We want our own water-cooled motor spindle for people who run small CNC routers in home workshops and sign shops. They cut wood, plastics and some aluminium, often for hours on end, and air-cooled routers are too loud for them. We'd sell about 3,000 a year at a middle price: not the cheapest, but one that cuts true. We're an ordinary precision engineering firm with turning, milling, grinding and welding. Outside we can get sheet work, stampings, castings, mouldings, heat treatment, plating, windings and catalogue parts.

It clamps in the split brackets customers already have: 65 mm bore, up to 100 mm tall, so the grip is 65 mm +0/-0.03. Hoses and cable leave at the end away from the cutter, and no fitting there may stand out past the 65 mm. Keep it under 260 mm from the nut to the hose ends, and under 4 kg. It takes ER11 collets and their M14 x 0.75 nuts, for shanks from 1 to 7 mm. Customers' drives give three-phase 220 V, up to 400 Hz and 5 A, through a four-pin M17 plug with an earth pin. I want 700 W continuous and a top speed of at least 20,000 rpm.

Expect 100 N sideways on a cutter 25 mm out of the nut, 130 N plunging and 100 N pulling, without the shaft shifting. Runout in the collet seat should be 0.01 mm or less. Cooling is a small pump, 0.3 bar through 4 m of 6 x 4 mm hose, and the water shouldn't warm by more than 5 K. Somebody will connect it to the mains, so it mustn't leak at 5 bar. There's fine dust everywhere but no flood coolant. All outside metal must be earthed, and a workshop must be able to change the bearings without opening the water side.

## Design

**What the cutter and the drive ask for**

Speed comes first. At 400 Hz a two-pole motor turns at 400 x 60 = 24,000 rpm, less a little slip. Four poles would stop at 12,000, so it is two poles. I rate the motor at 800 W, which needs 0.33 N m at about 23,000 rpm, with slip. On a 6 mm cutter that torque is 0.33 / 0.003 = 110 N at the edge, slightly more than the brief's side load, so I design for 110 N. A 45 degree up-cut flute pulls as hard as it cuts, so the pull is also 110 N. For plunging I take 150 N.

A permanent-magnet rotor would be smaller, but it needs its magnets held at speed and a drive that can follow them. Customers have plain drives of unknown make. An induction motor with a cast cage runs on any of them.

**Sharing out 32.5 mm of radius**

The bracket fixes the outside, and water and motor share what is left. From the outside in I spend 1.5 mm on a sleeve, 4 mm on water and 3 mm on the wall behind it. That leaves a stator 48 mm across. With a 26 mm bore and 60 mm of stack, the rotor's surface carries 26 N over about 4,800 mm2, which is modest for a cooled motor: 5.4 kPa, where handbooks give induction motors 12 to 33.

Both hoses must leave at the rear. A single helical groove would bring the water out at the front and need a return passage. Six axial channels in series, joined at alternate ends, finish where they started, because the number is even. One rib between inlet and outlet stays whole. Each channel is 18 mm wide, and the ribs between them back up the sleeve where the bracket squeezes it.

To close the jacket I weigh O-rings against welding. O-rings would let an owner open it and clear scale, but a seal that ages would then stand between the water and a live winding. I weld the sleeve to the core round both ends. At a 6 bar test the sleeve sees 0.6 x 31 / 1.5 = 12 MPa. Sleeve and core are both stainless steel 304, so they weld together and don't rust. The price is that the jacket can never be opened.

**The motor**

The stator has 12 slots, with teeth 2.6 mm wide and a 0.3 mm air gap. I estimate 0.5 T in the gap, which gives 0.5 x 6.8 / 2.6 = 1.3 T in the teeth. Wire of 0.6 mm at 3.5 A carries about 12 A/mm2. That is only possible with water running, so the stack is shrunk into the core, 0.045 mm tight, to pass its heat on. Aramid liners and wedges part the copper from the iron.

The rotor has 16 closed slots, skewed by one stator slot. At 3,000 a year each stack takes about 170 sheets, or half a million a year, so stamping is clear. The cage is die cast through the stack in aluminium A380. It conducts worse than pure aluminium, so slip has to be measured. Each end ring carries 4 mm of extra length to drill away for balance.

**Keeping the shaft still in both directions**

The simplest arrangement is one angular contact bearing at each end with a spring between them. With a 100 N spring, the 110 N pull of an up-cut bit overcomes it and the shaft creeps forward. A stronger spring would hold it, but would load the bearings harder all the time. So the front gets a matched 7002 pair, back to back, with 5 mm spacers between, which holds the shaft both ways.

The rear pair, 7001 in tandem, slides in its seat against two nested wave springs set to 100 N. A shaft 50 K warmer than the body grows about 126 x 12e-6 x 50 = 0.08 mm between the pairs. The springs give 100 N over 0.85 mm, so preload changes by only 9 N. They draw the shaft rearward, so the front pair carries 150 + 100 = 250 N in a plunge and 110 - 100 = 10 N at full pull.

Sideways, 110 N acts 80.5 mm ahead of the front pair's middle, and the pairs are 126 mm apart. The rear takes 110 x 80.5 / 126 = 70 N and the front 180 N. The shaft is worst off at the relief behind its front locknut's thread, where it is 14.25 mm thick: 110 x 69.6 / 284 = 27 MPa. Even tripled for the notch, that is 81 MPa, against the 400 or so that tempered 42CrMo4 bears in endless reversed bending. On rigid bearings, a 14.8 mm shaft over that span with 0.3 kg in the middle would first resonate near 60,000 rpm. Real bearings and the overhang lower that, so it goes on the test list.

**Dust at the nose**

A rubbing seal would heat and wear at this speed. Instead the front locknut grows a 28 mm flinger that covers the bore of the nose cover from outside, with 0.3 mm gaps behind it. The recess round it flares forward, so what is flung off leaves. The bearings bring their own non-contact seals.

**Making it**

Nearly everything round is turned, then ground where it locates something. The core is turned from hollow bar and its channels milled. Bores and outside are ground after welding, because welding moves them. Housing, nose cover, spacers, rear seat and thrust washer are C45, with the two outside pieces nickel plated. The rear cap is 6061 aluminium, turned and drilled; it carries the water across to the core through two O-rings squeezed by 25%. Its four screws are unevenly spaced, so it fits only with its ports on the core's. The small rear cover is laser cut.

I buy the bearings, springs, collet, collet nut, hose fittings, socket, O-rings and screws, and the flow switch that goes in the box.

**Putting it together**

The sleeve drops hot over the core, is welded and pressure tested. The rear seat is pressed in and its bore ground true. The wound stator is shrunk in from the front, its leads drawn out through a hole in the seat. Meanwhile the rotor is shrunk on the shaft, ground and balanced, and takes the front housing, bearings, nose cover and locknut. This unit slides in from the front. Six M3 screws hold it; their heads lie outside the 48 mm nose, so it comes out again whole. Springs, washer, rear bearings, locknut and cover follow from behind, then the earth lead, cap, socket and hose nuts.

**Check against the brief**

- Bracket: met. The sleeve is ground to 65 mm +0/-0.03 and is 142 mm long against 100.
- Nothing past 65 mm at the rear: met. The hose nuts' corners reach a radius of 32.3 mm.
- Length: met, 234.5 mm against 260. Mass: met as modelled, about 3.5 kg against 4; to be checked again with the longer core.
- ER11 collets and nuts, 1 to 7 mm shanks: met, with a 7.5 mm bore behind the taper.
- Top speed: 24,000 rpm less slip, so 20,000 has room. 700 W continuous and 3.5 A: to be tested on a brake. First resonance on the real bearings: to be tested.
- Cutting loads: the front pair holds the shaft both ways, with 250 N on it in a plunge and 10 N at full pull. Its preload of about 100 N lets one bearing go slack near 2.8 x 100 = 280 N, which leaves little. Whether it stays tight with the side load on top, and how far the nose bends, has to be worked out with the maker's stiffness figures, then tested; if it goes slack, the pair needs more preload.
- Runout of 0.01 mm: to be tested. Taper and journals are ground on one axis.
- Water warming: I estimate 160 W of loss and 0.8 L/min, so 160 / (0.0133 x 4,180) = 3 K. To be tested.
- No leak at 5 bar: every jacket is tested at 6 bar; the cap's joints, or the hose fittings' once they sit in the core, are to be tested.
- Dust: to be tested. The gaps would not stop flood coolant.
- Noise: there is no fan, but it is still to be measured beside an air-cooled router.
- Hours on end: the life of the bearings and their grease at full speed has to be worked out from the maker's ratings.
- Plug: met, a four-pin M17 socket at the rear, with pin 4 for earth.
- Earth: missed on the cap. Pin 4 goes to its own screw on the rear seat, but the cap has no earth wire of its own. The cap, or the lid that takes its place, needs its own wire to pin 4, as the live leads lie under it. A place for that wire's screw, and its way past the other leads with slack for soldering, have to be worked out. The bond is to be measured, above all on the cap, and on the shaft and collet nut, which reach earth only through greased bearings. If the grease parts them at speed, the shaft needs an earthing brush, which isn't in the model.
- Bearings changed without opening the water side: missed. The welded jacket stays shut, but the rear locknut lies under the cap, and taking the cap off parts its two water joints, so the spindle must be drained first. All four bearings go as a set, because the shaft is pressed out through the rear pair. The new front pair must be chosen to suit the journal and the nose cover ground to suit the pair; how a workshop gets both done has to be worked out. The core must reach back as far as the cap does now and take the hose fittings itself, so that only a sealed lid with the socket comes off. Room for the lid between the fittings, the walls and the weight have to be worked out.
- Middle price at 3,000 a year: not costed. The grinding and four precision bearings weigh most.

Two weaknesses remain. Where the water crosses to the cap, an O-ring that ages could let it reach the live leads. The longer core does away with that joint. Four pins leave none for a temperature sensor, so nothing in the spindle notices a stopped pump. The machine must not run it without water, so a flow switch for the return hose goes in the box with every spindle. Wired to the drive's stop input, it stops the motor when the flow falls under 0.5 L/min, where the water warms by 160 / (0.0083 x 4,180) = 4.6 K. What it takes of the pump's 0.3 bar has to be tested.

The model below has neither the longer core nor the lid's earth wire yet. It can't be released before both are in, since each guards against shock. The flow switch isn't listed there either, and still has to be chosen.

design.py (build123d, millimetres) builds the pieces and their assembly, and ends with product, the parts list, where each made piece names the folder of its shop programs. Its other words: bodies: what moves as one, the first standing still; joins: how the copies of a body hold; joints: a tree, each at 0 in the pose drawn; after: joints that move first; flexible: thin and springy; stops: copies that meet at the end of a range; order: each copy with the way it comes from, and how far; show: about six seconds of the product at work; stands: false if it is held, hung or bolted down; mounted: what a wall, door or bench holds; comes_out: pulls right out; along: threaded on before the wire is fixed; part_of: the larger machine; in_place: wound, tied or threaded where it sits; yearly: how many are made in a year; spec: the ratings, loads, sizes and flows of such a product; harnesses: wires and cables with their ends, holds and runs, cut to length; tolerances: datums, sizes and fits that matter, by piece. Part 1 of 2:

FILE: design.py
"""Water-cooled router spindle: 65 mm body, 0.8 kW at 24,000 rpm, ER11 collet. The tool end points up."""
from math import cos, radians, sin, tan

from build123d import *


# Body
BODY_D, CAP_H, JACKET_H, FLANGE_H = 65, 23, 142, 8.5  # for the usual 65 mm spindle bracket
NOSE_D, NOSE_H, TOOL_END_H = 48, 12, 30
EDGE, LEAD_IN = 0.3, 0.5  # chamfers
SHRINK, PRESS, STATOR_FIT, ROTOR_FIT = 0.02, 0.035, 0.045, 0.03  # tight on the diameter: sleeve, rear seat, stator, rotor
RING_FIT, SLIP = 0.005, 0.006  # on the diameter: bearing rings on the shaft; rear outer rings and housing's pilot in their bores
RUN_OUT, RUN_OUT_W, RAMP, RAMP_H = 0.4, 1.2, 0.2, 0.5  # the wheel's relief at ground shoulders, and lead-ins of the shaft's fits

# Water jacket: six channels in series under the sleeve, which is welded to the core at both ends
CORE_D, WELD_CHAMFER = 62, 0.6
CHANNELS, CHANNEL_W, CHANNEL_FLOOR, CHANNEL_FROM, CHANNEL_TO = 6, 18, 27, 16, 122
INLET_ANGLE, CHANNEL_STEP = 60, 360 / CHANNELS
CROSSING_H, CROSSING_FLOOR, CROSSING_R, CROSSING_INSET = 8, 27.5, 10, 4
REAR_CROSSING, FRONT_CROSSING = CHANNEL_FROM + CROSSING_INSET, CHANNEL_TO - CROSSING_INSET - CROSSING_H
WELL_D, WELL_FLOOR, WELL_AT = 8, 25, 20.5
PORT_R, PORT_ANGLES, PORT_D, PORT_DEPTH = 26.5, (64, 116), 4, 20

# O-rings
PORT_RING, FITTING_RING, SOCKET_RING = (5, 1), (6, 1.5), (17, 1)  # bore, cord
GLAND_DEPTH, GLAND_GRIP = 0.75, 0.1  # recesses squeeze their rings by 25%, and hold them by the rim while the joint is closed

# Bores of the core
SEAT_D, SEAT_DEPTH, LIP_D, LIP_H = 42, 26, 40, 1.5
COIL_ROOM_D, STATOR_AT, PILOT_D, PILOT_AT = 47, 45, 48.5, 107
STATOR_LEAD_AT = PILOT_AT - 1

# Motor: two poles, 220 V in star, fused and guarded against overload by the machine's drive
STATOR_D, STATOR_BORE, STACK_H, AIR_GAP = 48, 26, 60, 0.3
SLOTS, SLOT_FROM, SLOT_TO, SLOT_R, SLOT_MOUTH, TOOTH_W = 12, 13.8, 19.5, 1, 1.6, 2.6
LINER_T, CUFF, WEDGE_LAP, WEDGE_R = 0.25, 3, 2.5, 0.5  # the wedge's legs lap inside the liner's
COIL_D, COIL_BORE, COIL_H, COIL_R = 43, 28.5, 12, 2.5  # three coils at most pass one place, and fill 54% of it
ROTOR_D, ROTOR_BORE = STATOR_BORE - 2 * AIR_GAP, 15
BARS, SKEW = 16, 360 / SLOTS
BAR_OUTER_R, BAR_OUTER_W, BAR_INNER_R, BAR_INNER_W = 10.8, 2.6, 9.7, 2.2  # the round ends of a pear-shaped bar
END_RING_D, END_RING_BORE, END_RING_DRAFT = 25, 16.5, 2
END_RING_H, BALANCE_H = 5, 4  # what carries the current, and stock beyond it that is drilled to balance the rotor
VOLTS, AMPS, HERTZ, WATTS = 220, 3.5, 400, 800

# Front bearings, a matched 7002C pair back to back, which takes both push and pull
FRONT_BORE, FRONT_D, FRONT_W, SPACER_H = 15, 32, 9, 5
INNER_LAND_D, OUTER_LAND_D, RING_PLAY, BALL_PLAY = 19, 27.5, 0.1, 0.02
HUB_D, HUB_H, SPIGOT_H, SHOULDER_H, SHIELD_H, NOSE_SPIGOT_H = 42, 9, 19, 2.5, 1.5, 2
LOCKNUT_H, LOCKNUT_PITCH, FLINGER_D, FLINGER_AT, FLARE = 13.5, 0.5, 28, 8.5, 1.5
SPANNER_HOLE_D, SPANNER_HOLE_R, SPANNER_HOLE_H = 2.5, 11, 3
COLLAR_H, LABYRINTH, NIP = 1, 0.3, 0.02
OVERHANG = 0.6  # inner rings stand past their journals, so that the locknuts clamp them

# Rear bearings, a matched 7001C pair in tandem that slides against the preload springs
REAR_BORE, REAR_D, REAR_W = 12, 28, 8
SEAT_H, SEAT_BORE_H, SEAT_HOLE_D = 31, 28.5, 18
SPRING_D, SPRING_BORE, SPRING_T, WAVES = 27.5, 22, 0.4, 3
SPRINGS, SPRING_H, SPRING_SQUEEZE, PRELOAD = 2, 3, 0.85, 100  # nested, and their height and newtons together
WASHER_H = 1.5
REAR_NUT_AF, REAR_NUT_H, REAR_NUT_COLLAR_D, REAR_NUT_PITCH = 17, 7, 16, 1
COVER_D, COVER_T = 41.6, 1.5
LEAD_D, LEAD_NOTCH, LEAD_ANGLE, EARTH_ANGLE = 4.5, 5.5, 270, 150

# Shaft
NECK_D, FLATS_AF, FLATS_FROM, FLATS_H, FLATS_ANGLE = 14.4, 13, 2, 8.5, 235
REAR_SHANK_D, ROTOR_SHOULDER_D, SHAFT_COLLAR_H, COLLAR_BACK_H, RELIEF_W, CENTRE_D = 14.8, 16, 8, 3, 1.5, 4

# ER11 to DIN 6499: taper, thread M14 x 0.75, collet and nut
ER_D, ER_TAPER, ER_THREAD, ER_PITCH, ER_THREAD_H = 11, 8, 14, 0.75, 10
SHANK_ROOM_D, SHANK_ROOM_H = 7.5, 22
COLLET_H, COLLET_BORE, HEAD_H, HEAD_ANGLE, GAUGE_H = 18, 6, 2.5, 30, 6.3
COLLET_GROOVE_D, COLLET_GROOVE_W, SLITS, SLIT_W, SLIT_H = 9.5, 2, 12, 0.4, 16  # closes from 6 to 5.5
NUT_D, NUT_H, NUT_AF, NUT_HEX_H, NUT_HEX_ANGLE, NUT_CHAMFER = 19, 15, 17, 7, 45, 1
DIMPLE_D, DIMPLE_H, DIMPLE_AT = 3, 0.3, 5.2
NUT_LIP_D, NUT_LIP_H, NUT_LIP_OFFSET, NUT_RECESS_D, NUT_RECESS_H = 10.7, 0.8, 0.5, 12.2, 0.6  # the collet's head springs 0.3 to pass the lip
NUT_LIP_AT = NUT_H - HEAD_H - NUT_RECESS_H - NUT_LIP_H
FACE_D = ER_D - 2 * HEAD_H * tan(radians(HEAD_ANGLE))
TAPER_H = (ER_D - SHANK_ROOM_D) / 2 / tan(radians(ER_TAPER))

# Rear cap, socket and hose fittings
BOSS_D, BOSS_H, SOCKET_HOLE_D = 32, 3, 16
CAVITY_D, CAVITY_AT, WIRE_ROOM_D, WIRE_ROOM_AT = 42.2, 13.5, 34, 5  # 3 or more from the water
SOCKET_D, SOCKET_H, SOCKET_SIDE, SOCKET_T, SOCKET_PITCH = 17, 9.5, 22, 2, 17.5
INSERT_D, INSERT_H, PIN_D, PIN_H, PIN_PITCH, CUP_H = 14, 5, 2, 7.5, 5, 3
FITTING_AF, FITTING_H, HOSE_NUT_H, HOSE_NUT_TIP_D, HOSE_NUT_CONE_H = 10, 19, 15, 7.6, 5.5
FITTING_THREAD, STUD_PITCH, STUD_H, STUD_TAPPED, STUD_DRILLED = 8, 1, 8, 9.5, 11  # M8 x 1
UNDERCUT_D, UNDERCUT_H, SEAL_SEAT_D, FITTING_HEX_H = 6.3, 2, 8.7, 4
HOSE_PITCH, HOSE_THREAD_H, HOSE_NUT_TAPPED, HOSE_NUT_DRILLED = 0.75, 8.5, 9.2, 10.5  # M8 x 0.75
HOSE_HOLE_D, NIPPLE_D, NIPPLE_H, BARB_D, BARB_H, WATER_D = 6.2, 4.2, 6.5, 5, 4, 3  # for 6 x 4 hose

# Screws
FLANGE_SCREWS, FLANGE_SCREW_R, FLANGE_SCREW_ANGLE = 6, 27.8, 30
NOSE_SCREWS, NOSE_SCREW_R, NOSE_SCREW_ANGLE = 4, 20, 45
CAP_SCREW_R, CAP_SCREW_ANGLES = 26.5, (10, 90, 170, 270)  # uneven, so that the cap fits only with its ports on the core's
COVER_SCREW_R, COVER_SCREW_ANGLES = 17.5, (90, 210, 330)
M4_CLEAR, M4_HEAD_HOLE, M4_HEAD_DEPTH, M4_TAPPED, M4_DRILLED = 4.5, 8, 4.5, 9.5, 12
M3_CLEAR, M3_HEAD_HOLE, M3_HEAD_DEPTH, M3_TAPPED, M3_DRILLED = 3.4, 6.2, 3.3, 8.5, 10.5
M2_CLEAR, M2_TAPPED, M2_DRILLED, COARSE = 2.2, 5, 6, {2: 0.4, 3: 0.5, 4: 0.7}
LUG_T, LOCK_WASHER_D, LOCK_WASHER_BORE, LOCK_WASHER_T = 0.8, 6, 3.2, 0.4
FLANGE_SCREW, CAP_SCREW, NOSE_SCREW, COVER_SCREW, SOCKET_SCREW = (3, 12), (4, 25), (3, 16), (3, 8), (2, 6)  # thread, length

# Heights in the product, most of them a piece's rear face
Z_CAP = FITTING_H
Z_SOCKET = Z_CAP - BOSS_H
Z_JACKET = Z_CAP + CAP_H
Z_FLANGE = Z_JACKET + JACKET_H
Z_NOSE = Z_FLANGE + FLANGE_H
Z_NUT = Z_NOSE + NOSE_H + TOOL_END_H - NUT_H
Z_STACK = Z_JACKET + STATOR_AT
Z_HOUSING = Z_FLANGE - SPIGOT_H
Z_FRONT = Z_HOUSING + SHOULDER_H
Z_LOCKNUT = Z_FRONT + 2 * FRONT_W + SPACER_H
Z_SEAT = Z_JACKET + SEAT_DEPTH - SEAT_H
Z_COVER = Z_SEAT - COVER_T
Z_SPRING = Z_SEAT + SEAT_BORE_H - SPRING_H
Z_REAR = Z_SPRING - WASHER_H - 2 * REAR_W
Z_EARTH = Z_COVER - LUG_T - LOCK_WASHER_T
Z_SHAFT = Z_REAR - REAR_NUT_H
Z_CUPS = Z_SOCKET - SOCKET_T + INSERT_H + CUP_H

# Shoulders of the shaft, from its rear end
S_REAR = REAR_NUT_H + 2 * REAR_W
S_ROTOR, S_FRONT, S_LOCKNUT = Z_STACK - Z_SHAFT, Z_FRONT - Z_SHAFT, Z_LOCKNUT - Z_SHAFT
S_FLATS = Z_NOSE + NOSE_H + FLATS_FROM - Z_SHAFT
SHAFT_H = Z_NUT + NUT_H - GAUGE_H - Z_SHAFT
REAR_RELIEF, FRONT_RELIEF = REAR_NUT_H + OVERHANG - RELIEF_W, S_LOCKNUT - OVERHANG
REAR_JOURNAL, ROTOR_SEAT, FRONT_JOURNAL = REAR_BORE + RING_FIT, ROTOR_BORE + ROTOR_FIT, FRONT_BORE + RING_FIT

UP = (Align.CENTER, Align.CENTER, Align.MIN)


def polar(r, angle, z=0):
    return (r * cos(radians(angle)), r * sin(radians(angle)), z)


def root(thread, pitch):
    """Diameter of the relief behind an outside thread."""
    return thread - 1.5 * pitch


def across_corners(across_flats):
    return across_flats / cos(radians(30))


def barrel(d, start, end, mode=Mode.ADD):
    with Locations((0, 0, start)):
        Cylinder(d / 2, end - start, align=UP, mode=mode)


def bore(d, start, end):
    barrel(d, start, end, Mode.SUBTRACT)


def cone(d_start, d_end, start, end, mode=Mode.ADD):
    with Locations((0, 0, start)):
        Cone(d_start / 2, d_end / 2, end - start, align=UP, mode=mode)


def groove(d, start, width):
    """A groove round the outside, down to the diameter d."""
    with BuildSketch(Plane.XZ) as section:
        with Locations((d / 2, start)):
            Rectangle(BODY_D, width, align=Align.MIN)
    revolve(section.sketch, Axis.Z, mode=Mode.SUBTRACT)


def gland(o_ring, face, into):
    """The recess for an O-ring in the face at this height; into is 1 or -1, along z."""
    hole, cord = o_ring
    bore(hole + 2 * cord - GLAND_GRIP, *sorted((face, face + into * GLAND_DEPTH)))


def rims(piece, *places):
    """The circular edges about the axis at these (diameter, height)."""
    circles = piece.edges().filter_by(GeomType.CIRCLE)
    return [e for e in circles for d, z in places if abs(2 * e.radius - d) + (e.arc_center - Vector(0, 0, z)).length < 1e-3]


def blind_hole(d, depth, drill=None, drilled=None):
    """A hole down from the current places, ending in the drill's point; a tapped one goes on at its core size."""
    drill, drilled = drill or d, drilled or depth
    bore(d, -depth, 0)
    bore(drill, -drilled, 0)
    cone(0, drill, -drilled - drill / 2 / tan(radians(59)), -drilled, Mode.SUBTRACT)


def from_rear(r, angles, z=0):
    """Places on a face that looks rearward, each with its z out of the face."""
    return Locations(*[Location(polar(r, angle, z), (180, 0, 0)) for angle in angles])


def hexagon(across_flats, start, end, mode=Mode.ADD):
    with BuildSketch(Plane.XY.offset(start)) as section:
        RegularPolygon(across_flats / 2, 6, major_radius=False)
    extrude(section.sketch, end - start, mode=mode)


def hex_bar(across_flats, start, end):
    """A length of hexagon bar with its corners chamfered."""
    with BuildPart() as bar:
        barrel(across_corners(across_flats) + EDGE, start, end)
        chamfer(bar.edges().filter_by(GeomType.CIRCLE), across_flats / 14)
        hexagon(across_flats, start, end, Mode.INTERSECT)
    return bar.part


def flats(across, start, end):
    """Two spanner flats that look along x."""
    with Locations(*[(side * across, 0, start) for side in (1, -1)]):
        Box(across, BODY_D, end - start, align=UP, mode=Mode.SUBTRACT)


def ring(d, hole, height):
    with BuildPart() as piece:
        barrel(d, 0, height)
        bore(hole, 0, height)
        chamfer(piece.edges().filter_by(GeomType.CIRCLE), EDGE)
    return piece.part


FLANGE_HOLES = [polar(FLANGE_SCREW_R, FLANGE_SCREW_ANGLE + 360 / FLANGE_SCREWS * k) for k in range(FLANGE_SCREWS)]
NOSE_HOLES = [polar(NOSE_SCREW_R, NOSE_SCREW_ANGLE + 360 / NOSE_SCREWS * k) for k in range(NOSE_SCREWS)]
CHANNEL_ANGLES = [INLET_ANGLE - CHANNEL_STEP * k for k in range(CHANNELS)]  # in the order of flow


# ---- Water jacket


def make_sleeve():
    return ring(BODY_D, CORE_D, JACKET_H)


def make_jacket_core():
    with BuildPart() as core:
        barrel(CORE_D + SHRINK, 0, JACKET_H)
        bore(LIP_D, 0, JACKET_H)
        bore(SEAT_D, 0, SEAT_DEPTH)
        bore(COIL_ROOM_D, SEAT_DEPTH + LIP_H, JACKET_H)
        bore(STATOR_D, STATOR_AT, JACKET_H)
        bore(PILOT_D, PILOT_AT, JACKET_H)
        cone(STATOR_D, PILOT_D, STATOR_LEAD_AT, PILOT_AT, Mode.SUBTRACT)  # leads the stator in
        chamfer(rims(core, (SEAT_D, 0), (PILOT_D, JACKET_H)), EDGE)
        chamfer(rims(core, (CORE_D + SHRINK, 0), (CORE_D + SHRINK, JACKET_H)), WELD_CHAMFER)  # filled by the seams, which are ground flush
        for angle in CHANNEL_ANGLES:
            with BuildSketch(Plane.YZ.rotated((0, 0, angle)).offset(CHANNEL_FLOOR)):
                with Locations((0, (CHANNEL_FROM + CHANNEL_TO) / 2)):
                    SlotOverall(CHANNEL_TO - CHANNEL_FROM, CHANNEL_W, rotation=90)
            extrude(amount=CHANNEL_W, mode=Mode.SUBTRACT)
        for k, angle in enumerate(CHANNEL_ANGLES[:-1]):  # crossings at alternate ends; the last rib stays whole
            with BuildSketch(Plane.XY.offset(REAR_CROSSING if k % 2 else FRONT_CROSSING)):
                with BuildLine(mode=Mode.PRIVATE):
                    path = CenterArc((0, 0), CROSSING_FLOOR + CROSSING_R, angle, -CHANNEL_STEP)
                SlotArc(path, 2 * CROSSING_R)
            extrude(amount=CROSSING_H, mode=Mode.SUBTRACT)
        for angle in (CHANNEL_ANGLES[0], CHANNEL_ANGLES[-1]):  # wells down to the ports
            with BuildSketch(Plane.YZ.rotated((0, 0, angle)).offset(WELL_FLOOR)):
                with Locations((0, WELL_AT)):
                    Circle(WELL_D / 2)
            extrude(amount=WELL_D, mode=Mode.SUBTRACT)
        with from_rear(PORT_R, PORT_ANGLES):
            blind_hole(PORT_D, PORT_DEPTH)
        with from_rear(CAP_SCREW_R, CAP_SCREW_ANGLES):
            blind_hole(4, M4_TAPPED, 4 - COARSE[4], M4_DRILLED)
        with Locations((0, 0, JACKET_H)), Locations(*FLANGE_HOLES):
            blind_hole(3, M3_TAPPED, 3 - COARSE[3], M3_DRILLED)
    return core.part


# ---- Motor


def slot_corners(start, end, inset):
    """The corners of a slot between parallel teeth, from the radius start to end, less inset at its walls."""
    lean = radians(180 / SLOTS)
    side = [(x, x * tan(lean) - (TOOTH_W / 2 + inset) / cos(lean)) for x in (start, end)]
    return [(x, -y) for x, y in side] + side[::-1]


def slot_section(start, inset=0):
    """A stator slot from the radius start outward, less inset at its walls and floor."""
    with BuildSketch() as slot:
        Polygon(*slot_corners(start, SLOT_TO - inset, inset), align=None)
        fillet(slot.vertices().group_by(Axis.X)[-1], SLOT_R - inset)
    return slot.sketch


def wedge_section(inset=0):
    """The slot's inner end between the liner's legs, less inset at its walls and under the tooth tips."""
    with BuildSketch() as top:
        Polygon(*slot_corners(SLOT_FROM + inset, SLOT_FROM + WEDGE_LAP, LINER_T + inset), align=None)
        fillet(top.vertices().group_by(Axis.X)[0], WEDGE_R - inset)
    return top.sketch


def folded_paper(outside, inside):
    with BuildPart() as paper:
        with BuildSketch(Plane.XY.offset(-CUFF)):
            add(outside)
            add(inside, mode=Mode.SUBTRACT)
        extrude(amount=STACK_H + 2 * CUFF)
    return paper.part


def make_stator_stack(stock=0):
    slot = slot_section(SLOT_FROM)
    with BuildPart() as stack:
        with BuildSketch():
            Circle((STATOR_D + STATOR_FIT + stock) / 2)
            Circle((STATOR_BORE - stock) / 2, mode=Mode.SUBTRACT)
            with PolarLocations(0, SLOTS):
                add(slot, mode=Mode.SUBTRACT)
            with PolarLocations(STATOR_BORE / 2, SLOTS):
                Rectangle(TOOTH_W, SLOT_MOUTH, mode=Mode.SUBTRACT)
        extrude(amount=STACK_H)
    return stack.part


def make_slot_liner():
    return folded_paper(slot_section(SLOT_FROM), slot_section(SLOT_FROM, LINER_T))


def make_slot_wedge():
    return folded_paper(wedge_section(), wedge_section(LINER_T))


def make_winding():
    """The room that the coils fill, with their phase papers, joints and lacing"""
    coil = slot_section(SLOT_FROM + WEDGE_LAP, LINER_T) + wedge_section(LINER_T)
    with BuildPart() as winding:
        with BuildSketch(Plane.XZ) as ends:
            with Locations(((COIL_D + COIL_BORE) / 4, STACK_H / 2)), GridLocations(0, STACK_H + 2 * CUFF + COIL_H, 1, 2):
                Rectangle((COIL_D - COIL_BORE) / 2, COIL_H)
            rows = ends.vertices().group_by(Axis.Y)
            fillet(rows[0] + rows[-1], COIL_R)
        revolve(axis=Axis.Z)
        with BuildSketch(Plane.XY.offset(-CUFF)):
            with PolarLocations(0, SLOTS):
                add(coil)
        extrude(amount=STACK_H + 2 * CUFF)
    return winding.part


def skewed_bar():
    flank = 90 + 180 / BARS  # leaves the teeth parallel
    with BuildSketch() as pear:
        with BuildLine():
            outer = CenterArc((BAR_OUTER_R, 0), BAR_OUTER_W / 2, -flank, 2 * flank)
            inner = CenterArc((BAR_INNER_R, 0), BAR_INNER_W / 2, flank, 360 - 2 * flank)
            Line(outer @ 1, inner @ 0)
            Line(inner @ 1, outer @ 0)
        make_face()
    return Solid.extrude_linear_with_rotation(pear.face(), (0, 0, 0), (0, 0, STACK_H), SKEW)


def make_rotor_stack(stock=0):
    bar = skewed_bar()
    with BuildPart() as stack:
        barrel(ROTOR_D + stock, 0, STACK_H)
        bore(ROTOR_BORE - stock, 0, STACK_H)
        with PolarLocations(0, BARS):
            add(bar, mode=Mode.SUBTRACT)
    return stack.part


def end_rings():
    height = END_RING_H + BALANCE_H
    draft = 2 * height * tan(radians(END_RING_DRAFT))
    with BuildPart() as rings:
        cone(END_RING_D, END_RING_D - draft, STACK_H, STACK_H + height)
        cone(END_RING_BORE, END_RING_BORE + draft, STACK_H, STACK_H + height, Mode.SUBTRACT)
        mirror(about=Plane.XY.offset(STACK_H / 2))
    return rings.part


def make_cage():
    """Bars and end rings, cast as one in the rotor stack."""
    rings, bar = end_rings(), skewed_bar()
    with BuildPart() as cage:
        add(rings)
        with PolarLocations(0, BARS):
            add(bar)
    return cage.part


# ---- Shaft


def make_shaft():
    nose_thread, collar = SHAFT_H - ER_THREAD_H, S_FRONT - SHAFT_COLLAR_H
    with BuildPart() as shaft:
        barrel(REAR_BORE, 0, REAR_RELIEF + RELIEF_W)  # M12 x 1, left-hand
        cone(REAR_JOURNAL - RAMP, REAR_JOURNAL, REAR_RELIEF + RELIEF_W, REAR_RELIEF + RELIEF_W + RAMP_H)
        barrel(REAR_JOURNAL, REAR_RELIEF + RELIEF_W + RAMP_H, S_REAR)
        barrel(REAR_SHANK_D, S_REAR, S_ROTOR)
        cone(REAR_SHANK_D, ROTOR_SEAT, S_ROTOR - RAMP_H, S_ROTOR)
        barrel(ROTOR_SEAT, S_ROTOR, S_ROTOR + STACK_H)
        barrel(ROTOR_SHOULDER_D, S_ROTOR + STACK_H, S_FRONT)
        cone(ROTOR_SHOULDER_D, INNER_LAND_D, collar - COLLAR_BACK_H, collar)
        barrel(INNER_LAND_D, collar, S_FRONT)
        barrel(FRONT_JOURNAL, S_FRONT, FRONT_RELIEF - RAMP_H)
        cone(FRONT_JOURNAL, FRONT_JOURNAL - RAMP, FRONT_RELIEF - RAMP_H, FRONT_RELIEF)
        barrel(FRONT_BORE, FRONT_RELIEF, S_LOCKNUT + LOCKNUT_H)  # M15 x 0.5: its nut passes over the neck
        barrel(NECK_D, S_LOCKNUT + LOCKNUT_H, nose_thread)
        barrel(ER_THREAD, nose_thread, SHAFT_H)
        for d, start in ((REAR_BORE, S_REAR - RUN_OUT_W), (ROTOR_BORE, S_ROTOR + STACK_H - RUN_OUT_W), (FRONT_BORE, S_FRONT)):
            groove(d - RUN_OUT, start, RUN_OUT_W)
        groove(root(REAR_BORE, REAR_NUT_PITCH), REAR_RELIEF, RELIEF_W)
        groove(root(FRONT_BORE, LOCKNUT_PITCH), FRONT_RELIEF, RELIEF_W)
        groove(root(ER_THREAD, ER_PITCH), nose_thread - RELIEF_W, RELIEF_W)
        chamfer(rims(shaft, (REAR_BORE, 0), (ER_THREAD, SHAFT_H)), LEAD_IN)
        cone(CENTRE_D, 0, 0, CENTRE_D / 2 / tan(radians(30)), Mode.SUBTRACT)
        with Locations((0, 0, SHAFT_H)):
            blind_hole(SHANK_ROOM_D, SHANK_ROOM_H)
        cone(SHANK_ROOM_D, ER_D, SHAFT_H - TAPER_H, SHAFT_H, Mode.SUBTRACT)
        flats(FLATS_AF, S_FLATS, S_FLATS + FLATS_H)
    return shaft.part


# ---- Front bearing unit


def make_front_housing():
    top = SPIGOT_H + FLANGE_H
    with BuildPart() as housing:
        barrel(HUB_D, 0, HUB_H)
        barrel(PILOT_D - SLIP, HUB_H, SPIGOT_H)
        barrel(BODY_D, SPIGOT_H, top)
        bore(INNER_LAND_D + 2 * LABYRINTH, 0, top)
        bore(OUTER_LAND_D, SHIELD_H, top)
        bore(FRONT_D, SHOULDER_H, top)
        bore(FRONT_D + RUN_OUT, SHOULDER_H, SHOULDER_H + RUN_OUT_W)
        groove(PILOT_D - RUN_OUT, SPIGOT_H - RUN_OUT_W, RUN_OUT_W)
        chamfer(rims(housing, (BODY_D, SPIGOT_H), (BODY_D, top), (FRONT_D, top)), EDGE)
        chamfer(rims(housing, (HUB_D, 0), (PILOT_D - SLIP, HUB_H)), LEAD_IN)
        with Locations((0, 0, top)):
            with Locations(*FLANGE_HOLES):
                CounterBoreHole(M3_CLEAR / 2, M3_HEAD_HOLE / 2, M3_HEAD_DEPTH, FLANGE_H)
            with Locations(*NOSE_HOLES):
                blind_hole(3, M3_TAPPED, 3 - COARSE[3], M3_DRILLED)
    return housing.part


def make_nose_cover():
    tip = -NOSE_SPIGOT_H - NIP  # ground to suit, so that it clamps the outer rings before the face seats
    recess = FLINGER_D + 2 * LABYRINTH
    with BuildPart() as cover:
        barrel(NOSE_D, 0, NOSE_H)
        barrel(FRONT_D - RING_PLAY, tip, 0)
        bore(INNER_LAND_D + 2 * LABYRINTH, tip, NOSE_H)
        bore(OUTER_LAND_D, tip, COLLAR_H - NOSE_SPIGOT_H)
        cone(recess, recess + FLARE, FLINGER_AT - NOSE_SPIGOT_H - LABYRINTH, NOSE_H, Mode.SUBTRACT)  # flares, so that what is flung off leaves forward
        chamfer(rims(cover, (NOSE_D, 0), (FRONT_D - RING_PLAY, tip)), EDGE)
        chamfer(rims(cover, (NOSE_D, NOSE_H)), LEAD_IN)
        with Locations((0, 0, NOSE_H)), Locations(*NOSE_HOLES):
            CounterBoreHole(M3_CLEAR / 2, M3_HEAD_HOLE / 2, M3_HEAD_DEPTH, NOSE_H)
    return cover.part


def make_front_locknut():
    with BuildPart() as nut:
        barrel(INNER_LAND_D, 0, LOCKNUT_H)
        barrel(FLINGER_D, FLINGER_AT, LOCKNUT_H)  # covers the gap in the nose cover from outside, and flings dust off
        bore(FRONT_BORE, 0, LOCKNUT_H)
        chamfer(rims(nut, (INNER_LAND_D, 0), (FLINGER_D, FLINGER_AT), (FLINGER_D, LOCKNUT_H)), EDGE)
        with Locations((0, 0, LOCKNUT_H)), PolarLocations(SPANNER_HOLE_R, 2):
            blind_hole(SPANNER_HOLE_D, SPANNER_HOLE_H)
    return nut.part


def make_inner_spacer():
    return ring(INNER_LAND_D, FRONT_BORE + RING_PLAY, SPACER_H)


def make_outer_spacer():
    return ring(FRONT_D - RING_PLAY, OUTER_LAND_D, SPACER_H)


# ---- Rear bearing unit


def make_rear_seat():
    with BuildPart() as seat:
        barrel(SEAT_D + PRESS, 0, SEAT_H)
        bore(SEAT_HOLE_D, 0, SEAT_H)
        bore(REAR_D + SLIP, 0, SEAT_BORE_H)  # ground once the seat is pressed in; the outer rings slide in it
        bore(REAR_D + RUN_OUT, SEAT_BORE_H - RUN_OUT_W, SEAT_BORE_H)
        chamfer(rims(seat, (SEAT_D + PRESS, 0), (REAR_D + SLIP, 0)), EDGE)
        chamfer(rims(seat, (SEAT_D + PRESS, SEAT_H)), LEAD_IN)
        with from_rear(COVER_SCREW_R, [LEAD_ANGLE]):
            CounterSinkHole(LEAD_D / 2, LEAD_D / 2 + EDGE, counter_sink_angle=90)
        with Locations(polar(COVER_SCREW_R, LEAD_ANGLE, SEAT_H)):
            cone(LEAD_D, LEAD_D + 2 * EDGE, -EDGE, 0, Mode.SUBTRACT)
        with from_rear(COVER_SCREW_R, [*COVER_SCREW_ANGLES, EARTH_ANGLE]):
            blind_hole(3, M3_TAPPED, 3 - COARSE[3], M3_DRILLED)
    return seat.part


def make_thrust_washer():
    return ring(REAR_D - RING_PLAY, SPRING_BORE, WASHER_H)


def make_rear_locknut():
    with BuildPart() as nut:
        add(hex_bar(REAR_NUT_AF, 0, REAR_NUT_H - COLLAR_H))
        barrel(REAR_NUT_COLLAR_D, 0, REAR_NUT_H)  # bears on the inner ring alone
        bore(REAR_BORE, 0, REAR_NUT_H)
    return nut.part


def make_rear_cover():
    with BuildPart() as cover:
        with BuildSketch():
            Circle(COVER_D / 2)
            with Locations(*[polar(COVER_SCREW_R, angle) for angle in (*COVER_SCREW_ANGLES, EARTH_ANGLE)]):
                Circle(M3_CLEAR / 2, mode=Mode.SUBTRACT)
            with Locations(polar(COVER_SCREW_R + LEAD_D / 2, LEAD_ANGLE)):  # notch for the leads
                SlotCenterToCenter(LEAD_D, LEAD_NOTCH, rotation=LEAD_ANGLE, mode=Mode.SUBTRACT)
        extrude(amount=COVER_T)
    return cover.part


# ---- Rear cap


def make_rear_cap():
    with BuildPart() as cap:
        barrel(BODY_D, 0, CAP_H)
        barrel(BOSS_D, -BOSS_H, 0)
        bore(SOCKET_HOLE_D, -BOSS_H, CAP_H)
        bore(WIRE_ROOM_D, WIRE_ROOM_AT, CAP_H)
        bore(CAVITY_D, CAVITY_AT, CAP_H)
        cone(WIRE_ROOM_D, CAVITY_D, CAVITY_AT - (CAVITY_D - WIRE_ROOM_D) / 2, CAVITY_AT, Mode.SUBTRACT)  # turns the leads inward
        gland(SOCKET_RING, -BOSS_H, 1)  # the socket's flange seats on metal, which earths it
        chamfer(rims(cap, (BODY_D, CAP_H), (CAVITY_D, CAP_H), (BOSS_D, -BOSS_H), (SOCKET_HOLE_D, WIRE_ROOM_AT)), EDGE)
        chamfer(rims(cap, (BODY_D, 0)), 2 * LEAD_IN)
        with from_rear(CAP_SCREW_R, CAP_SCREW_ANGLES):
            CounterBoreHole(M4_CLEAR / 2, M4_HEAD_HOLE / 2, M4_HEAD_DEPTH, CAP_H)
        with from_rear(PORT_R, PORT_ANGLES):
            CounterBoreHole(PORT_D / 2, SEAL_SEAT_D / 2, UNDERCUT_H, CAP_H)
            blind_hole(FITTING_THREAD, STUD_TAPPED, FITTING_THREAD - STUD_PITCH, STUD_DRILLED)
            cone(SEAL_SEAT_D, SEAL_SEAT_D + 2 * EDGE, -EDGE, 0, Mode.SUBTRACT)  # leads the O-ring in
        with Locations(*[polar(PORT_R, angle) for angle in PORT_ANGLES]):
            gland(PORT_RING, CAP_H, -1)
        with from_rear(0, [0], -BOSS_H), GridLocations(SOCKET_PITCH, SOCKET_PITCH, 2, 2):  # blind, to keep drips out
            blind_hole(2, M2_TAPPED, 2 - COARSE[2], M2_DRILLED)
    return cap.part


# ---- Bought parts


def make_collet():
    head, shoulder = COLLET_H - HEAD_H, COLLET_H - HEAD_H - COLLET_GROOVE_W
    tail_d, shoulder_d = (ER_D + 2 * (z - COLLET_H + GAUGE_H) * tan(radians(ER_TAPER)) for z in (0, shoulder))
    with BuildPart() as collet:
        cone(tail_d, shoulder_d, 0, shoulder)
        barrel(COLLET_GROOVE_D, shoulder, head)
        cone(ER_D, FACE_D, head, COLLET_H)
        bore(COLLET_BORE, 0, COLLET_H)
        for k in range(SLITS // 2):  # slits from the front and from the rear in turn
            with Locations((0, 0, 0 if k % 2 else COLLET_H - SLIT_H)):
                Box(NUT_D, SLIT_W, SLIT_H, rotation=(0, 0, 360 / SLITS * k), align=UP, mode=Mode.SUBTRACT)
    return collet.part


def make_collet_nut():
    recess = NUT_LIP_AT + NUT_LIP_H
    with BuildPart() as nut:
        barrel(NUT_D, 0, NUT_H)
        bore(ER_THREAD, 0, NUT_LIP_AT)
        bore(ER_THREAD + EDGE, NUT_LIP_AT - RELIEF_W, NUT_LIP_AT)
        with Locations((-NUT_LIP_OFFSET, 0)):  # the collet clicks in behind the off-centre lip, which draws it out
            bore(NUT_LIP_D, NUT_LIP_AT, recess)
        bore(NUT_RECESS_D, recess, recess + NUT_RECESS_H)
        cone(ER_D, FACE_D, NUT_H - HEAD_H, NUT_H, Mode.SUBTRACT)
        chamfer(rims(nut, (NUT_D, 0)), LEAD_IN)
        chamfer(rims(nut, (NUT_D, NUT_H)), NUT_CHAMFER)
        with BuildSketch(Plane.XY.offset(NUT_H)):
            Circle(NUT_D)
            RegularPolygon(NUT_AF / 2, 6, major_radius=False, rotation=NUT_HEX_ANGLE, mode=Mode.SUBTRACT)
        extrude(amount=-NUT_HEX_H, mode=Mode.SUBTRACT)
        with Locations(Plane.YZ.offset(NUT_D / 2)), Locations((0, DIMPLE_AT)):  # balances the lip
            blind_hole(DIMPLE_D, DIMPLE_H)
    return nut.part


def make_hose_fitting():
    nipple = -FITTING_HEX_H - HOSE_THREAD_H
    tip = nipple - NIPPLE_H
    with BuildPart() as fitting:
        add(hex_bar(FITTING_AF, -FITTING_HEX_H, 0))
        barrel(FITTING_THREAD, nipple, STUD_H)
        groove(UNDERCUT_D, 0, UNDERCUT_H)  # holds the O-ring
        groove(root(FITTING_THREAD, HOSE_PITCH), -FITTING_HEX_H - RELIEF_W, RELIEF_W)
        chamfer(rims(fitting, (FITTING_THREAD, nipple), (FITTING_THREAD, STUD_H)), LEAD_IN)
        barrel(NIPPLE_D, tip + BARB_H, nipple)
        cone(WATER_D + 2 * EDGE, BARB_D, tip, tip + BARB_H)
        bore(WATER_D, tip, STUD_H)
    return fitting.part


def make_hose_nut():
    with BuildPart() as nut:
        cone(HOSE_NUT_TIP_D, across_corners(FITTING_AF) + EDGE, 0, HOSE_NUT_CONE_H)
        barrel(across_corners(FITTING_AF) + EDGE, HOSE_NUT_CONE_H, HOSE_NUT_H)
        add(hex_bar(FITTING_AF, 0, HOSE_NUT_H), mode=Mode.INTERSECT)
        bore(HOSE_HOLE_D, 0, HOSE_NUT_H)
        with Locations((0, 0, HOSE_NUT_H)):  # the small hole beyond pinches the hose on the barb
            blind_hole(FITTING_THREAD, HOSE_NUT_TAPPED, FITTING_THREAD - HOSE_PITCH, HOSE_NUT_DRILLED)
    return nut.part


def make_inner_ring(hole, d, width):
    with BuildPart() as inner:
        add(ring(hole + (d - hole) / 3, hole, width))
        with Locations((0, 0, width / 2)):
            Torus((d + hole) / 4, (d - hole) / 7 + BALL_PLAY, mode=Mode.SUBTRACT)
    return inner.part


def make_outer_ring(hole, d, width):
    with BuildPart() as outer:
        add(ring(d, d - (d - hole) / 3, width))
        barrel(d - (d - hole) / 4, LEAD_IN, width - LEAD_IN)
        bore(hole + (d - hole) / 3 + RING_PLAY, 0, width)
        with Locations((0, 0, width / 2)):  # the balls and their cage as one ring
            Torus((d + hole) / 4, (d - hole) / 7)
    return outer.part


def make_wave_spring():
    rise = (SPRING_H - SPRINGS * SPRING_T) / 2
    with BuildPart() as spring:
        with BuildLine(mode=Mode.PRIVATE):
            edges = [Spline(*[polar(d / 2, a, rise * (1 + cos(radians(WAVES * a)))) for a in range(0, 360, 10)], periodic=True) for d in (SPRING_BORE, SPRING_D)]
        extrude(Face.make_surface_from_curves(*[e.edge() for e in edges]), SPRING_T, dir=(0, 0, 1))
    return spring.part


def make_lock_washer():
    """DIN 6798 A, without its teeth"""
    with BuildPart() as washer:
        barrel(LOCK_WASHER_D, 0, LOCK_WASHER_T)
        bore(LOCK_WASHER_BORE, 0, LOCK_WASHER_T)
    return washer.part


def make_o_ring(hole, cord):
    with BuildPart() as o_ring:
        Torus((hole + cord) / 2, cord / 2)
    return o_ring.part


def make_socket_shell():
    with BuildPart() as shell:
        with BuildSketch():
            RectangleRounded(SOCKET_SIDE, SOCKET_SIDE, SOCKET_T)
            with GridLocations(SOCKET_PITCH, SOCKET_PITCH, 2, 2):
                Circle(M2_CLEAR / 2, mode=Mode.SUBTRACT)
        extrude(amount=-SOCKET_T)
        barrel(SOCKET_D, -SOCKET_T - SOCKET_H, 0)  # M17 x 1 for the plug's ring
        chamfer(rims(shell, (SOCKET_D, -SOCKET_T - SOCKET_H)), LEAD_IN)
        bore(INSERT_D, -SOCKET_T - SOCKET_H, 0)
        with Locations((0, -INSERT_D / 2)):  # key
            barrel(PIN_D, -SOCKET_H, -SOCKET_T)
    return shell.part


def make_socket_insert():
    with BuildPart() as insert:
        barrel(INSERT_D, -SOCKET_T, INSERT_H - SOCKET_T)
        with GridLocations(PIN_PITCH, PIN_PITCH, 2, 2):
            Hole(PIN_D / 2)
    return insert.part


def make_socket_pin():
    with BuildPart() as pin:
        barrel(PIN_D, -SOCKET_T - PIN_H, INSERT_H - SOCKET_T + CUP_H)
        fillet(rims(pin, (PIN_D, -SOCKET_T - PIN_H)), PIN_D / 3)
    return pin.part


def make_hex_socket_screw(d, length):
    """ISO 4762"""
    with BuildPart() as screw:
        barrel(d, -length, 0)
        barrel(1.5 * d + 1, 0, d)
        chamfer(rims(screw, (1.5 * d + 1, d)), d / 10)
        hexagon({3: 2.5, 4: 3}[d], d / 2, d, Mode.SUBTRACT)
    return screw.part


def make_pan_screw(d, length):
    """ISO 7045"""
    head_d, head_h = {2: (4, 1.6), 3: (5.6, 2.4)}[d]
    with BuildPart() as screw:
        barrel(d, -length, 0)
        barrel(head_d, 0, head_h)
        fillet(rims(screw, (head_d, head_h)), head_h / 2)
        with Locations((0, 0, head_h)), PolarLocations(0, 2, angular_range=180):
            Box(d, d / 4, head_h, mode=Mode.SUBTRACT)
    return screw.part

if __name__ == "__main__":
    turned, flipped = Rot(0, 0, FLATS_ANGLE), Rot(180, 0, 0)
    front, rear = (FRONT_BORE, FRONT_D, FRONT_W), (REAR_BORE, REAR_D, REAR_W)
    front_rows, rear_rows = (Z_FRONT, Z_LOCKNUT - FRONT_W), (Z_REAR + REAR_W, Z_REAR)
    slots = [Location((0, 0, Z_STACK), 360 / SLOTS * k) for k in range(SLOTS)]
    ports = [Pos(polar(PORT_R, angle)) for angle in PORT_ANGLES]
    liner, wedge, pin = make_slot_liner(), make_slot_wedge(), make_socket_pin()
    assembly = Compound(children=[
        Pos(0, 0, Z_JACKET) * make_jacket_core(),  # Jacket core-1
        Pos(0, 0, Z_JACKET) * make_sleeve(),  # Sleeve-1
        Pos(0, 0, Z_STACK) * make_stator_stack(),  # Stator stack-1
        *[place * liner for place in slots],  # Slot liner
        *[place * wedge for place in slots],  # Slot wedge
        Pos(0, 0, Z_STACK) * make_winding(),  # Winding-1
        Pos(0, 0, Z_SHAFT) * turned * make_shaft(),  # Shaft-1
        Pos(0, 0, Z_STACK) * make_rotor_stack(),  # Rotor stack-1
        Pos(0, 0, Z_STACK) * make_cage(),  # Cage-1
        Pos(0, 0, Z_HOUSING) * make_front_housing(),  # Front housing-1
        *[Pos(0, 0, z) * make_inner_ring(*front) for z in front_rows],  # Front bearing inner ring
        *[Pos(0, 0, z) * make_outer_ring(*front) for z in front_rows],  # Front bearing outer ring
        Pos(0, 0, Z_FRONT + FRONT_W) * make_inner_spacer(),  # Inner spacer-1
        Pos(0, 0, Z_FRONT + FRONT_W) * make_outer_spacer(),  # Outer spacer-1
        Pos(0, 0, Z_LOCKNUT) * turned * make_front_locknut(),  # Front locknut-1
        Pos(0, 0, Z_NOSE) * make_nose_cover(),  # Nose cover-1
        *[Pos(x, y, Z_NOSE + NOSE_H - M3_HEAD_DEPTH) * make_pan_screw(*NOSE_SCREW) for x, y, _ in NOSE_HOLES],  # Nose screw
        *[Pos(x, y, Z_NOSE - M3_HEAD_DEPTH) * make_hex_socket_screw(*FLANGE_SCREW) for x, y, _ in FLANGE_HOLES],  # Flange screw
        Pos(0, 0, Z_SEAT) * make_rear_seat(),  # Rear seat-1
        *[Pos(0, 0, Z_SPRING + SPRING_T * k) * make_wave_spring() for k in range(SPRINGS)],  # Wave spring
        Pos(0, 0, Z_SPRING - WASHER_H) * make_thrust_washer(),  # Thrust washer-1
        *[Pos(0, 0, z) * make_inner_ring(*rear) for z in rear_rows],  # Rear bearing inner ring
        *[Pos(0, 0, z) * make_outer_ring(*rear) for z in rear_rows],  # Rear bearing outer ring
        Pos(0, 0, Z_SHAFT) * make_rear_locknut(),  # Rear locknut-1
        Pos(0, 0, Z_COVER) * make_rear_cover(),  # Rear cover-1
        *[Pos(polar(COVER_SCREW_R, a, Z_COVER)) * flipped * make_pan_screw(*COVER_SCREW) for a in COVER_SCREW_ANGLES],  # Cover screw
        Pos(polar(COVER_SCREW_R, EARTH_ANGLE, Z_EARTH)) * make_lock_washer(),  # Lock washer-1
        Pos(polar(COVER_SCREW_R, EARTH_ANGLE, Z_EARTH)) * flipped * make_pan_screw(*COVER_SCREW),  # Earth screw-1
        Pos(0, 0, Z_CAP) * make_rear_cap(),  # Rear cap-1
        *[place * Pos(0, 0, Z_JACKET - GLAND_DEPTH / 2) * make_o_ring(*PORT_RING) for place in ports],  # Port O-ring
        *[Pos(polar(CAP_SCREW_R, a, Z_CAP + M4_HEAD_DEPTH)) * flipped * make_hex_socket_screw(*CAP_SCREW) for a in CAP_SCREW_ANGLES],  # Cap screw
        Pos(0, 0, Z_SOCKET + GLAND_DEPTH / 2) * make_o_ring(*SOCKET_RING),  # Socket gasket-1
        Pos(0, 0, Z_SOCKET) * make_socket_shell(),  # Socket shell-1
        Pos(0, 0, Z_SOCKET) * make_socket_insert(),  # Socket insert-1
        *[Pos(0, 0, Z_SOCKET) * place * pin for place in GridLocations(PIN_PITCH, PIN_PITCH, 2, 2)],  # Socket pin
        *[Pos(0, 0, Z_SOCKET - SOCKET_T) * place * flipped * make_pan_screw(*SOCKET_SCREW) for place in GridLocations(SOCKET_PITCH, SOCKET_PITCH, 2, 2)],  # Socket screw
        *[place * Pos(0, 0, Z_CAP) * make_hose_fitting() for place in ports],  # Hose fitting
        *[place * Pos(0, 0, Z_CAP + UNDERCUT_H / 2) * make_o_ring(*FITTING_RING) for place in ports],  # Fitting O-ring
        *[place * make_hose_nut() for place in ports],  # Hose nut
        Pos(0, 0, Z_NUT + NUT_H - COLLET_H) * turned * make_collet(),  # Collet-1
        Pos(0, 0, Z_NUT) * turned * make_collet_nut(),  # Collet nut-1
    ])


def copies(name, count):
    return [f"{name}-{k + 1}" for k in range(count)]


def made(folder, material, finish, *threads):
    return {"folder": folder, "material": material, "finish": finish, "threads": list(threads)}


def bought(name, material, finish, *threads):
    return {"bought": name, "material": material, "finish": finish, "threads": list(threads)}


def o_ring(hole, cord):
    return {"bought": f"ORING {hole}x{cord}", "material": "rubber NBR"}


def screw(standard, d, length, lock=" with locking patch"):
    return {"bought": f"{standard} M{d}x{length}{lock}", "material": "stainless steel 304", "finish": "stainless steel"}


def thread(male, d, pitch, start, end, x=0, y=0):
    return {"male": male, "d": d, "pitch": pitch, "from": [x, y, start], "to": [x, y, end]}


def forward(*names, travel=40):
    """A step of assembly from the tool end."""
    return {"put": list(names), "from": [0, 0, 1], "travel": travel}


def rearward(*names, travel=40):
    """A step of assembly from the socket end."""
    return {"put": list(names), "from": [0, 0, -1], "travel": travel}


# The front pair is chosen by its marked bores to sit 0.003 to 0.006 tight on the journal, which raises its preload to about 100 N
FRONT_BEARING = bought("angular contact ball bearing 7002C 2RZ P4 15x32x9, sealed, one of a matched DB pair with light preload, 30 N unmounted", "bearing steel 100Cr6", "steel")
REAR_BEARING = bought("angular contact ball bearing 7001C 2RZ P4 12x28x8, sealed, one of a matched DT pair", "bearing steel 100Cr6", "steel")
SOCKET = "4-pin circular flange socket M17, 400 V 10 A, solder cups"
LINERS, WEDGES = copies("Slot liner", SLOTS), copies("Slot wedge", SLOTS)
COIL_EXIT = Vector(polar(COVER_SCREW_R, LEAD_ANGLE, Z_STACK - CUFF - COIL_H))
STICK_OUT = 25  # of a cutter
INNER_RINGS = copies("Front bearing inner ring", 2) + copies("Rear bearing inner ring", 2)

product = {
    "name": "Water-cooled router spindle, 0.8 kW, ER11",
    "yearly": 3000,
    "stands": False,
    "mounted": ["Sleeve-1"],  # in a split bracket, mostly with the tool end down
    "part_of": "CNC router",
    "pieces": {
        "Jacket core": made("jacket_core", "stainless steel 304", "stainless steel"),
        "Sleeve": made("sleeve", "stainless steel 304", "stainless steel"),
        "Stator stack": made("stator_stack", "electrical steel M270-35A", "steel"),
        "Slot liner": made("slot_liner", "aramid paper", "#e8dfc0 plastic"),
        "Slot wedge": made("slot_wedge", "aramid paper", "#e8dfc0 plastic"),
        "Winding": made("winding", "copper winding", "copper"),
        "Rotor stack": made("rotor_stack", "electrical steel M270-35A", "steel"),
        "Cage": made("cage", "aluminium A380", "aluminium"),
        "Shaft": made("shaft", "alloy steel 42CrMo4", "steel",
                      thread(True, REAR_BORE, REAR_NUT_PITCH, 0, REAR_RELIEF),  # cut left-hand
                      thread(True, FRONT_BORE, LOCKNUT_PITCH, FRONT_RELIEF + RELIEF_W, S_LOCKNUT + LOCKNUT_H),
                      thread(True, ER_THREAD, ER_PITCH, SHAFT_H - ER_THREAD_H, SHAFT_H)),
        "Front housing": made("front_housing", "steel C45", "nickel"),
        "Nose cover": made("nose_cover", "steel C45", "nickel"),
        "Inner spacer": made("inner_spacer", "steel C45", "steel"),
        "Outer spacer": made("outer_spacer", "steel C45", "steel"),
        "Front locknut": made("front_locknut", "alloy steel 42CrMo4", "blackened steel", thread(False, FRONT_BORE, LOCKNUT_PITCH, 0, LOCKNUT_H)),
        "Rear seat": made("rear_seat", "steel C45", "steel"),
        "Thrust washer": made("thrust_washer", "steel C45", "steel"),
        "Rear locknut": made("rear_locknut", "steel C45", "blackened steel", thread(False, REAR_BORE, REAR_NUT_PITCH, 0, REAR_NUT_H)),  # cut left-hand
        "Rear cover": made("rear_cover", "steel DC01", "zinc steel"),
        "Rear cap": made("rear_cap", "aluminium 6061-T6", "aluminium",
                         *[thread(False, FITTING_THREAD, STUD_PITCH, UNDERCUT_H, STUD_TAPPED, *polar(PORT_R, a)[:2]) for a in PORT_ANGLES]),
        "Hose fitting": bought("straight hose fitting M8 x 1 for 6 x 4 hose", "brass C360", "brass",
                               thread(True, FITTING_THREAD, STUD_PITCH, UNDERCUT_H, STUD_H),
                               thread(True, FITTING_THREAD, HOSE_PITCH, -FITTING_HEX_H - HOSE_THREAD_H, -FITTING_HEX_H - RELIEF_W)),
        "Hose nut": bought("union nut for 6 x 4 hose, sold with the fitting", "brass C360", "brass", thread(False, FITTING_THREAD, HOSE_PITCH, HOSE_NUT_H - HOSE_NUT_TAPPED, HOSE_NUT_H)),
        "Collet": bought("ER11 collet DIN 6499 B, 6 mm, hardened and ground", "spring steel", "steel"),
        "Collet nut": bought("ER11 A clamping nut DIN 6499, M14 x 0.75, ground and balanced", "alloy steel 42CrMo4", "blackened steel", thread(False, ER_THREAD, ER_PITCH, 0, NUT_LIP_AT - RELIEF_W)),
        "Front bearing inner ring": FRONT_BEARING,
        "Front bearing outer ring": FRONT_BEARING,
        "Rear bearing inner ring": REAR_BEARING,
        "Rear bearing outer ring": REAR_BEARING,
        "Wave spring": {"bought": f"wave spring {SPRING_D} x {SPRING_BORE} x {SPRING_T}, free height {SPRING_H - SPRING_T + SPRING_SQUEEZE:g}, {PRELOAD / SPRINGS:g} N at {SPRING_H - SPRING_T:g}",
                        "material": "stainless spring steel 301", "finish": "stainless steel", "flexible": True},
        "Port O-ring": o_ring(*PORT_RING),
        "Fitting O-ring": o_ring(*FITTING_RING),
        "Socket gasket": o_ring(*SOCKET_RING),
        "Socket shell": {"bought": SOCKET, "material": "zinc", "finish": "chrome"},  # its outside is threaded for the plug's ring
        "Socket insert": {"bought": SOCKET, "material": "bakelite", "finish": "black plastic"},
        "Socket pin": {"bought": SOCKET, "material": "brass C360", "finish": "brass"},
        "Nose screw": screw("ISO7045", *NOSE_SCREW),
        "Flange screw": screw("ISO4762", *FLANGE_SCREW),
        "Cover screw": screw("ISO7045", *COVER_SCREW),
        "Earth screw": screw("ISO7045", *COVER_SCREW, lock=""),
        "Lock washer": {"bought": "serrated lock washer DIN 6798 A 3.2", "material": "stainless spring steel 301", "finish": "stainless steel"},
        "Cap screw": screw("ISO4762", *CAP_SCREW),
        "Socket screw": screw("ISO7045", *SOCKET_SCREW),
    },
    "bodies": {
        "frame": ["Jacket core-1"],
        "rotor": ["Shaft-1", "Rotor stack-1", "Cage-1", *INNER_RINGS, "Inner spacer-1", "Front locknut-1", "Rear locknut-1"],
        "nut": ["Collet nut-1", "Collet-1"],
        "inlet nut": ["Hose nut-1"],
        "outlet nut": ["Hose nut-2"],
    },
    "joins": [
        ["Sleeve-1", "Jacket core-1", "weld"],  # TIG, round both end faces
        ["Stator stack-1", "Jacket core-1", "press"],  # shrunk in
        ["Rear seat-1", "Jacket core-1", "press"],
        ["Rotor stack-1", "Shaft-1", "press"],  # shrunk on
        *[[nut, "Shaft-1", "glue"] for nut in ("Front locknut-1", "Rear locknut-1")],  # medium threadlocker
        *[[inner, "Shaft-1", "press"] for inner in INNER_RINGS],
        *[[liner, "Stator stack-1", "glue"] for liner in LINERS],  # varnish
        *[["Winding-1", paper, "glue"] for paper in LINERS + WEDGES],
        ["Cage-1", "Rotor stack-1", "overmould"],
        *[[fitting, "Rear cap-1", "glue"] for fitting in copies("Hose fitting", 2)],  # thread sealant, which keeps water out of the thread
        ["Collet-1", "Collet nut-1", "snap"],
    ],
    "joints": [
        {"name": "spin", "type": "hinge", "on": "frame", "moves": "rotor", "at": [0, 0, Z_FRONT], "axis": [0, 0, 1]},
        {"name": "nut", "type": "screw", "on": "rotor", "moves": "nut", "at": [0, 0, Z_NUT], "axis": [0, 0, 1], "pitch": ER_PITCH, "range": [0, 12 * 360], "comes_out": True},
        *[{"name": name, "type": "screw", "on": "frame", "moves": name, "at": polar(PORT_R, angle), "axis": [0, 0, -1], "pitch": HOSE_PITCH, "range": [0, 12 * 360], "comes_out": True}
          for name, angle in zip(("inlet nut", "outlet nut"), PORT_ANGLES)],
    ],
    "stops": [
        {"joint": "nut", "at": 0, "between": ["Collet-1", "Shaft-1"]},  # the collet gives, and closes 0.5 in three more turns
        {"joint": "inlet nut", "at": 0, "between": ["Hose nut-1", "Hose fitting-1"]},
        {"joint": "outlet nut", "at": 0, "between": ["Hose nut-2", "Hose fitting-2"]},
    ],
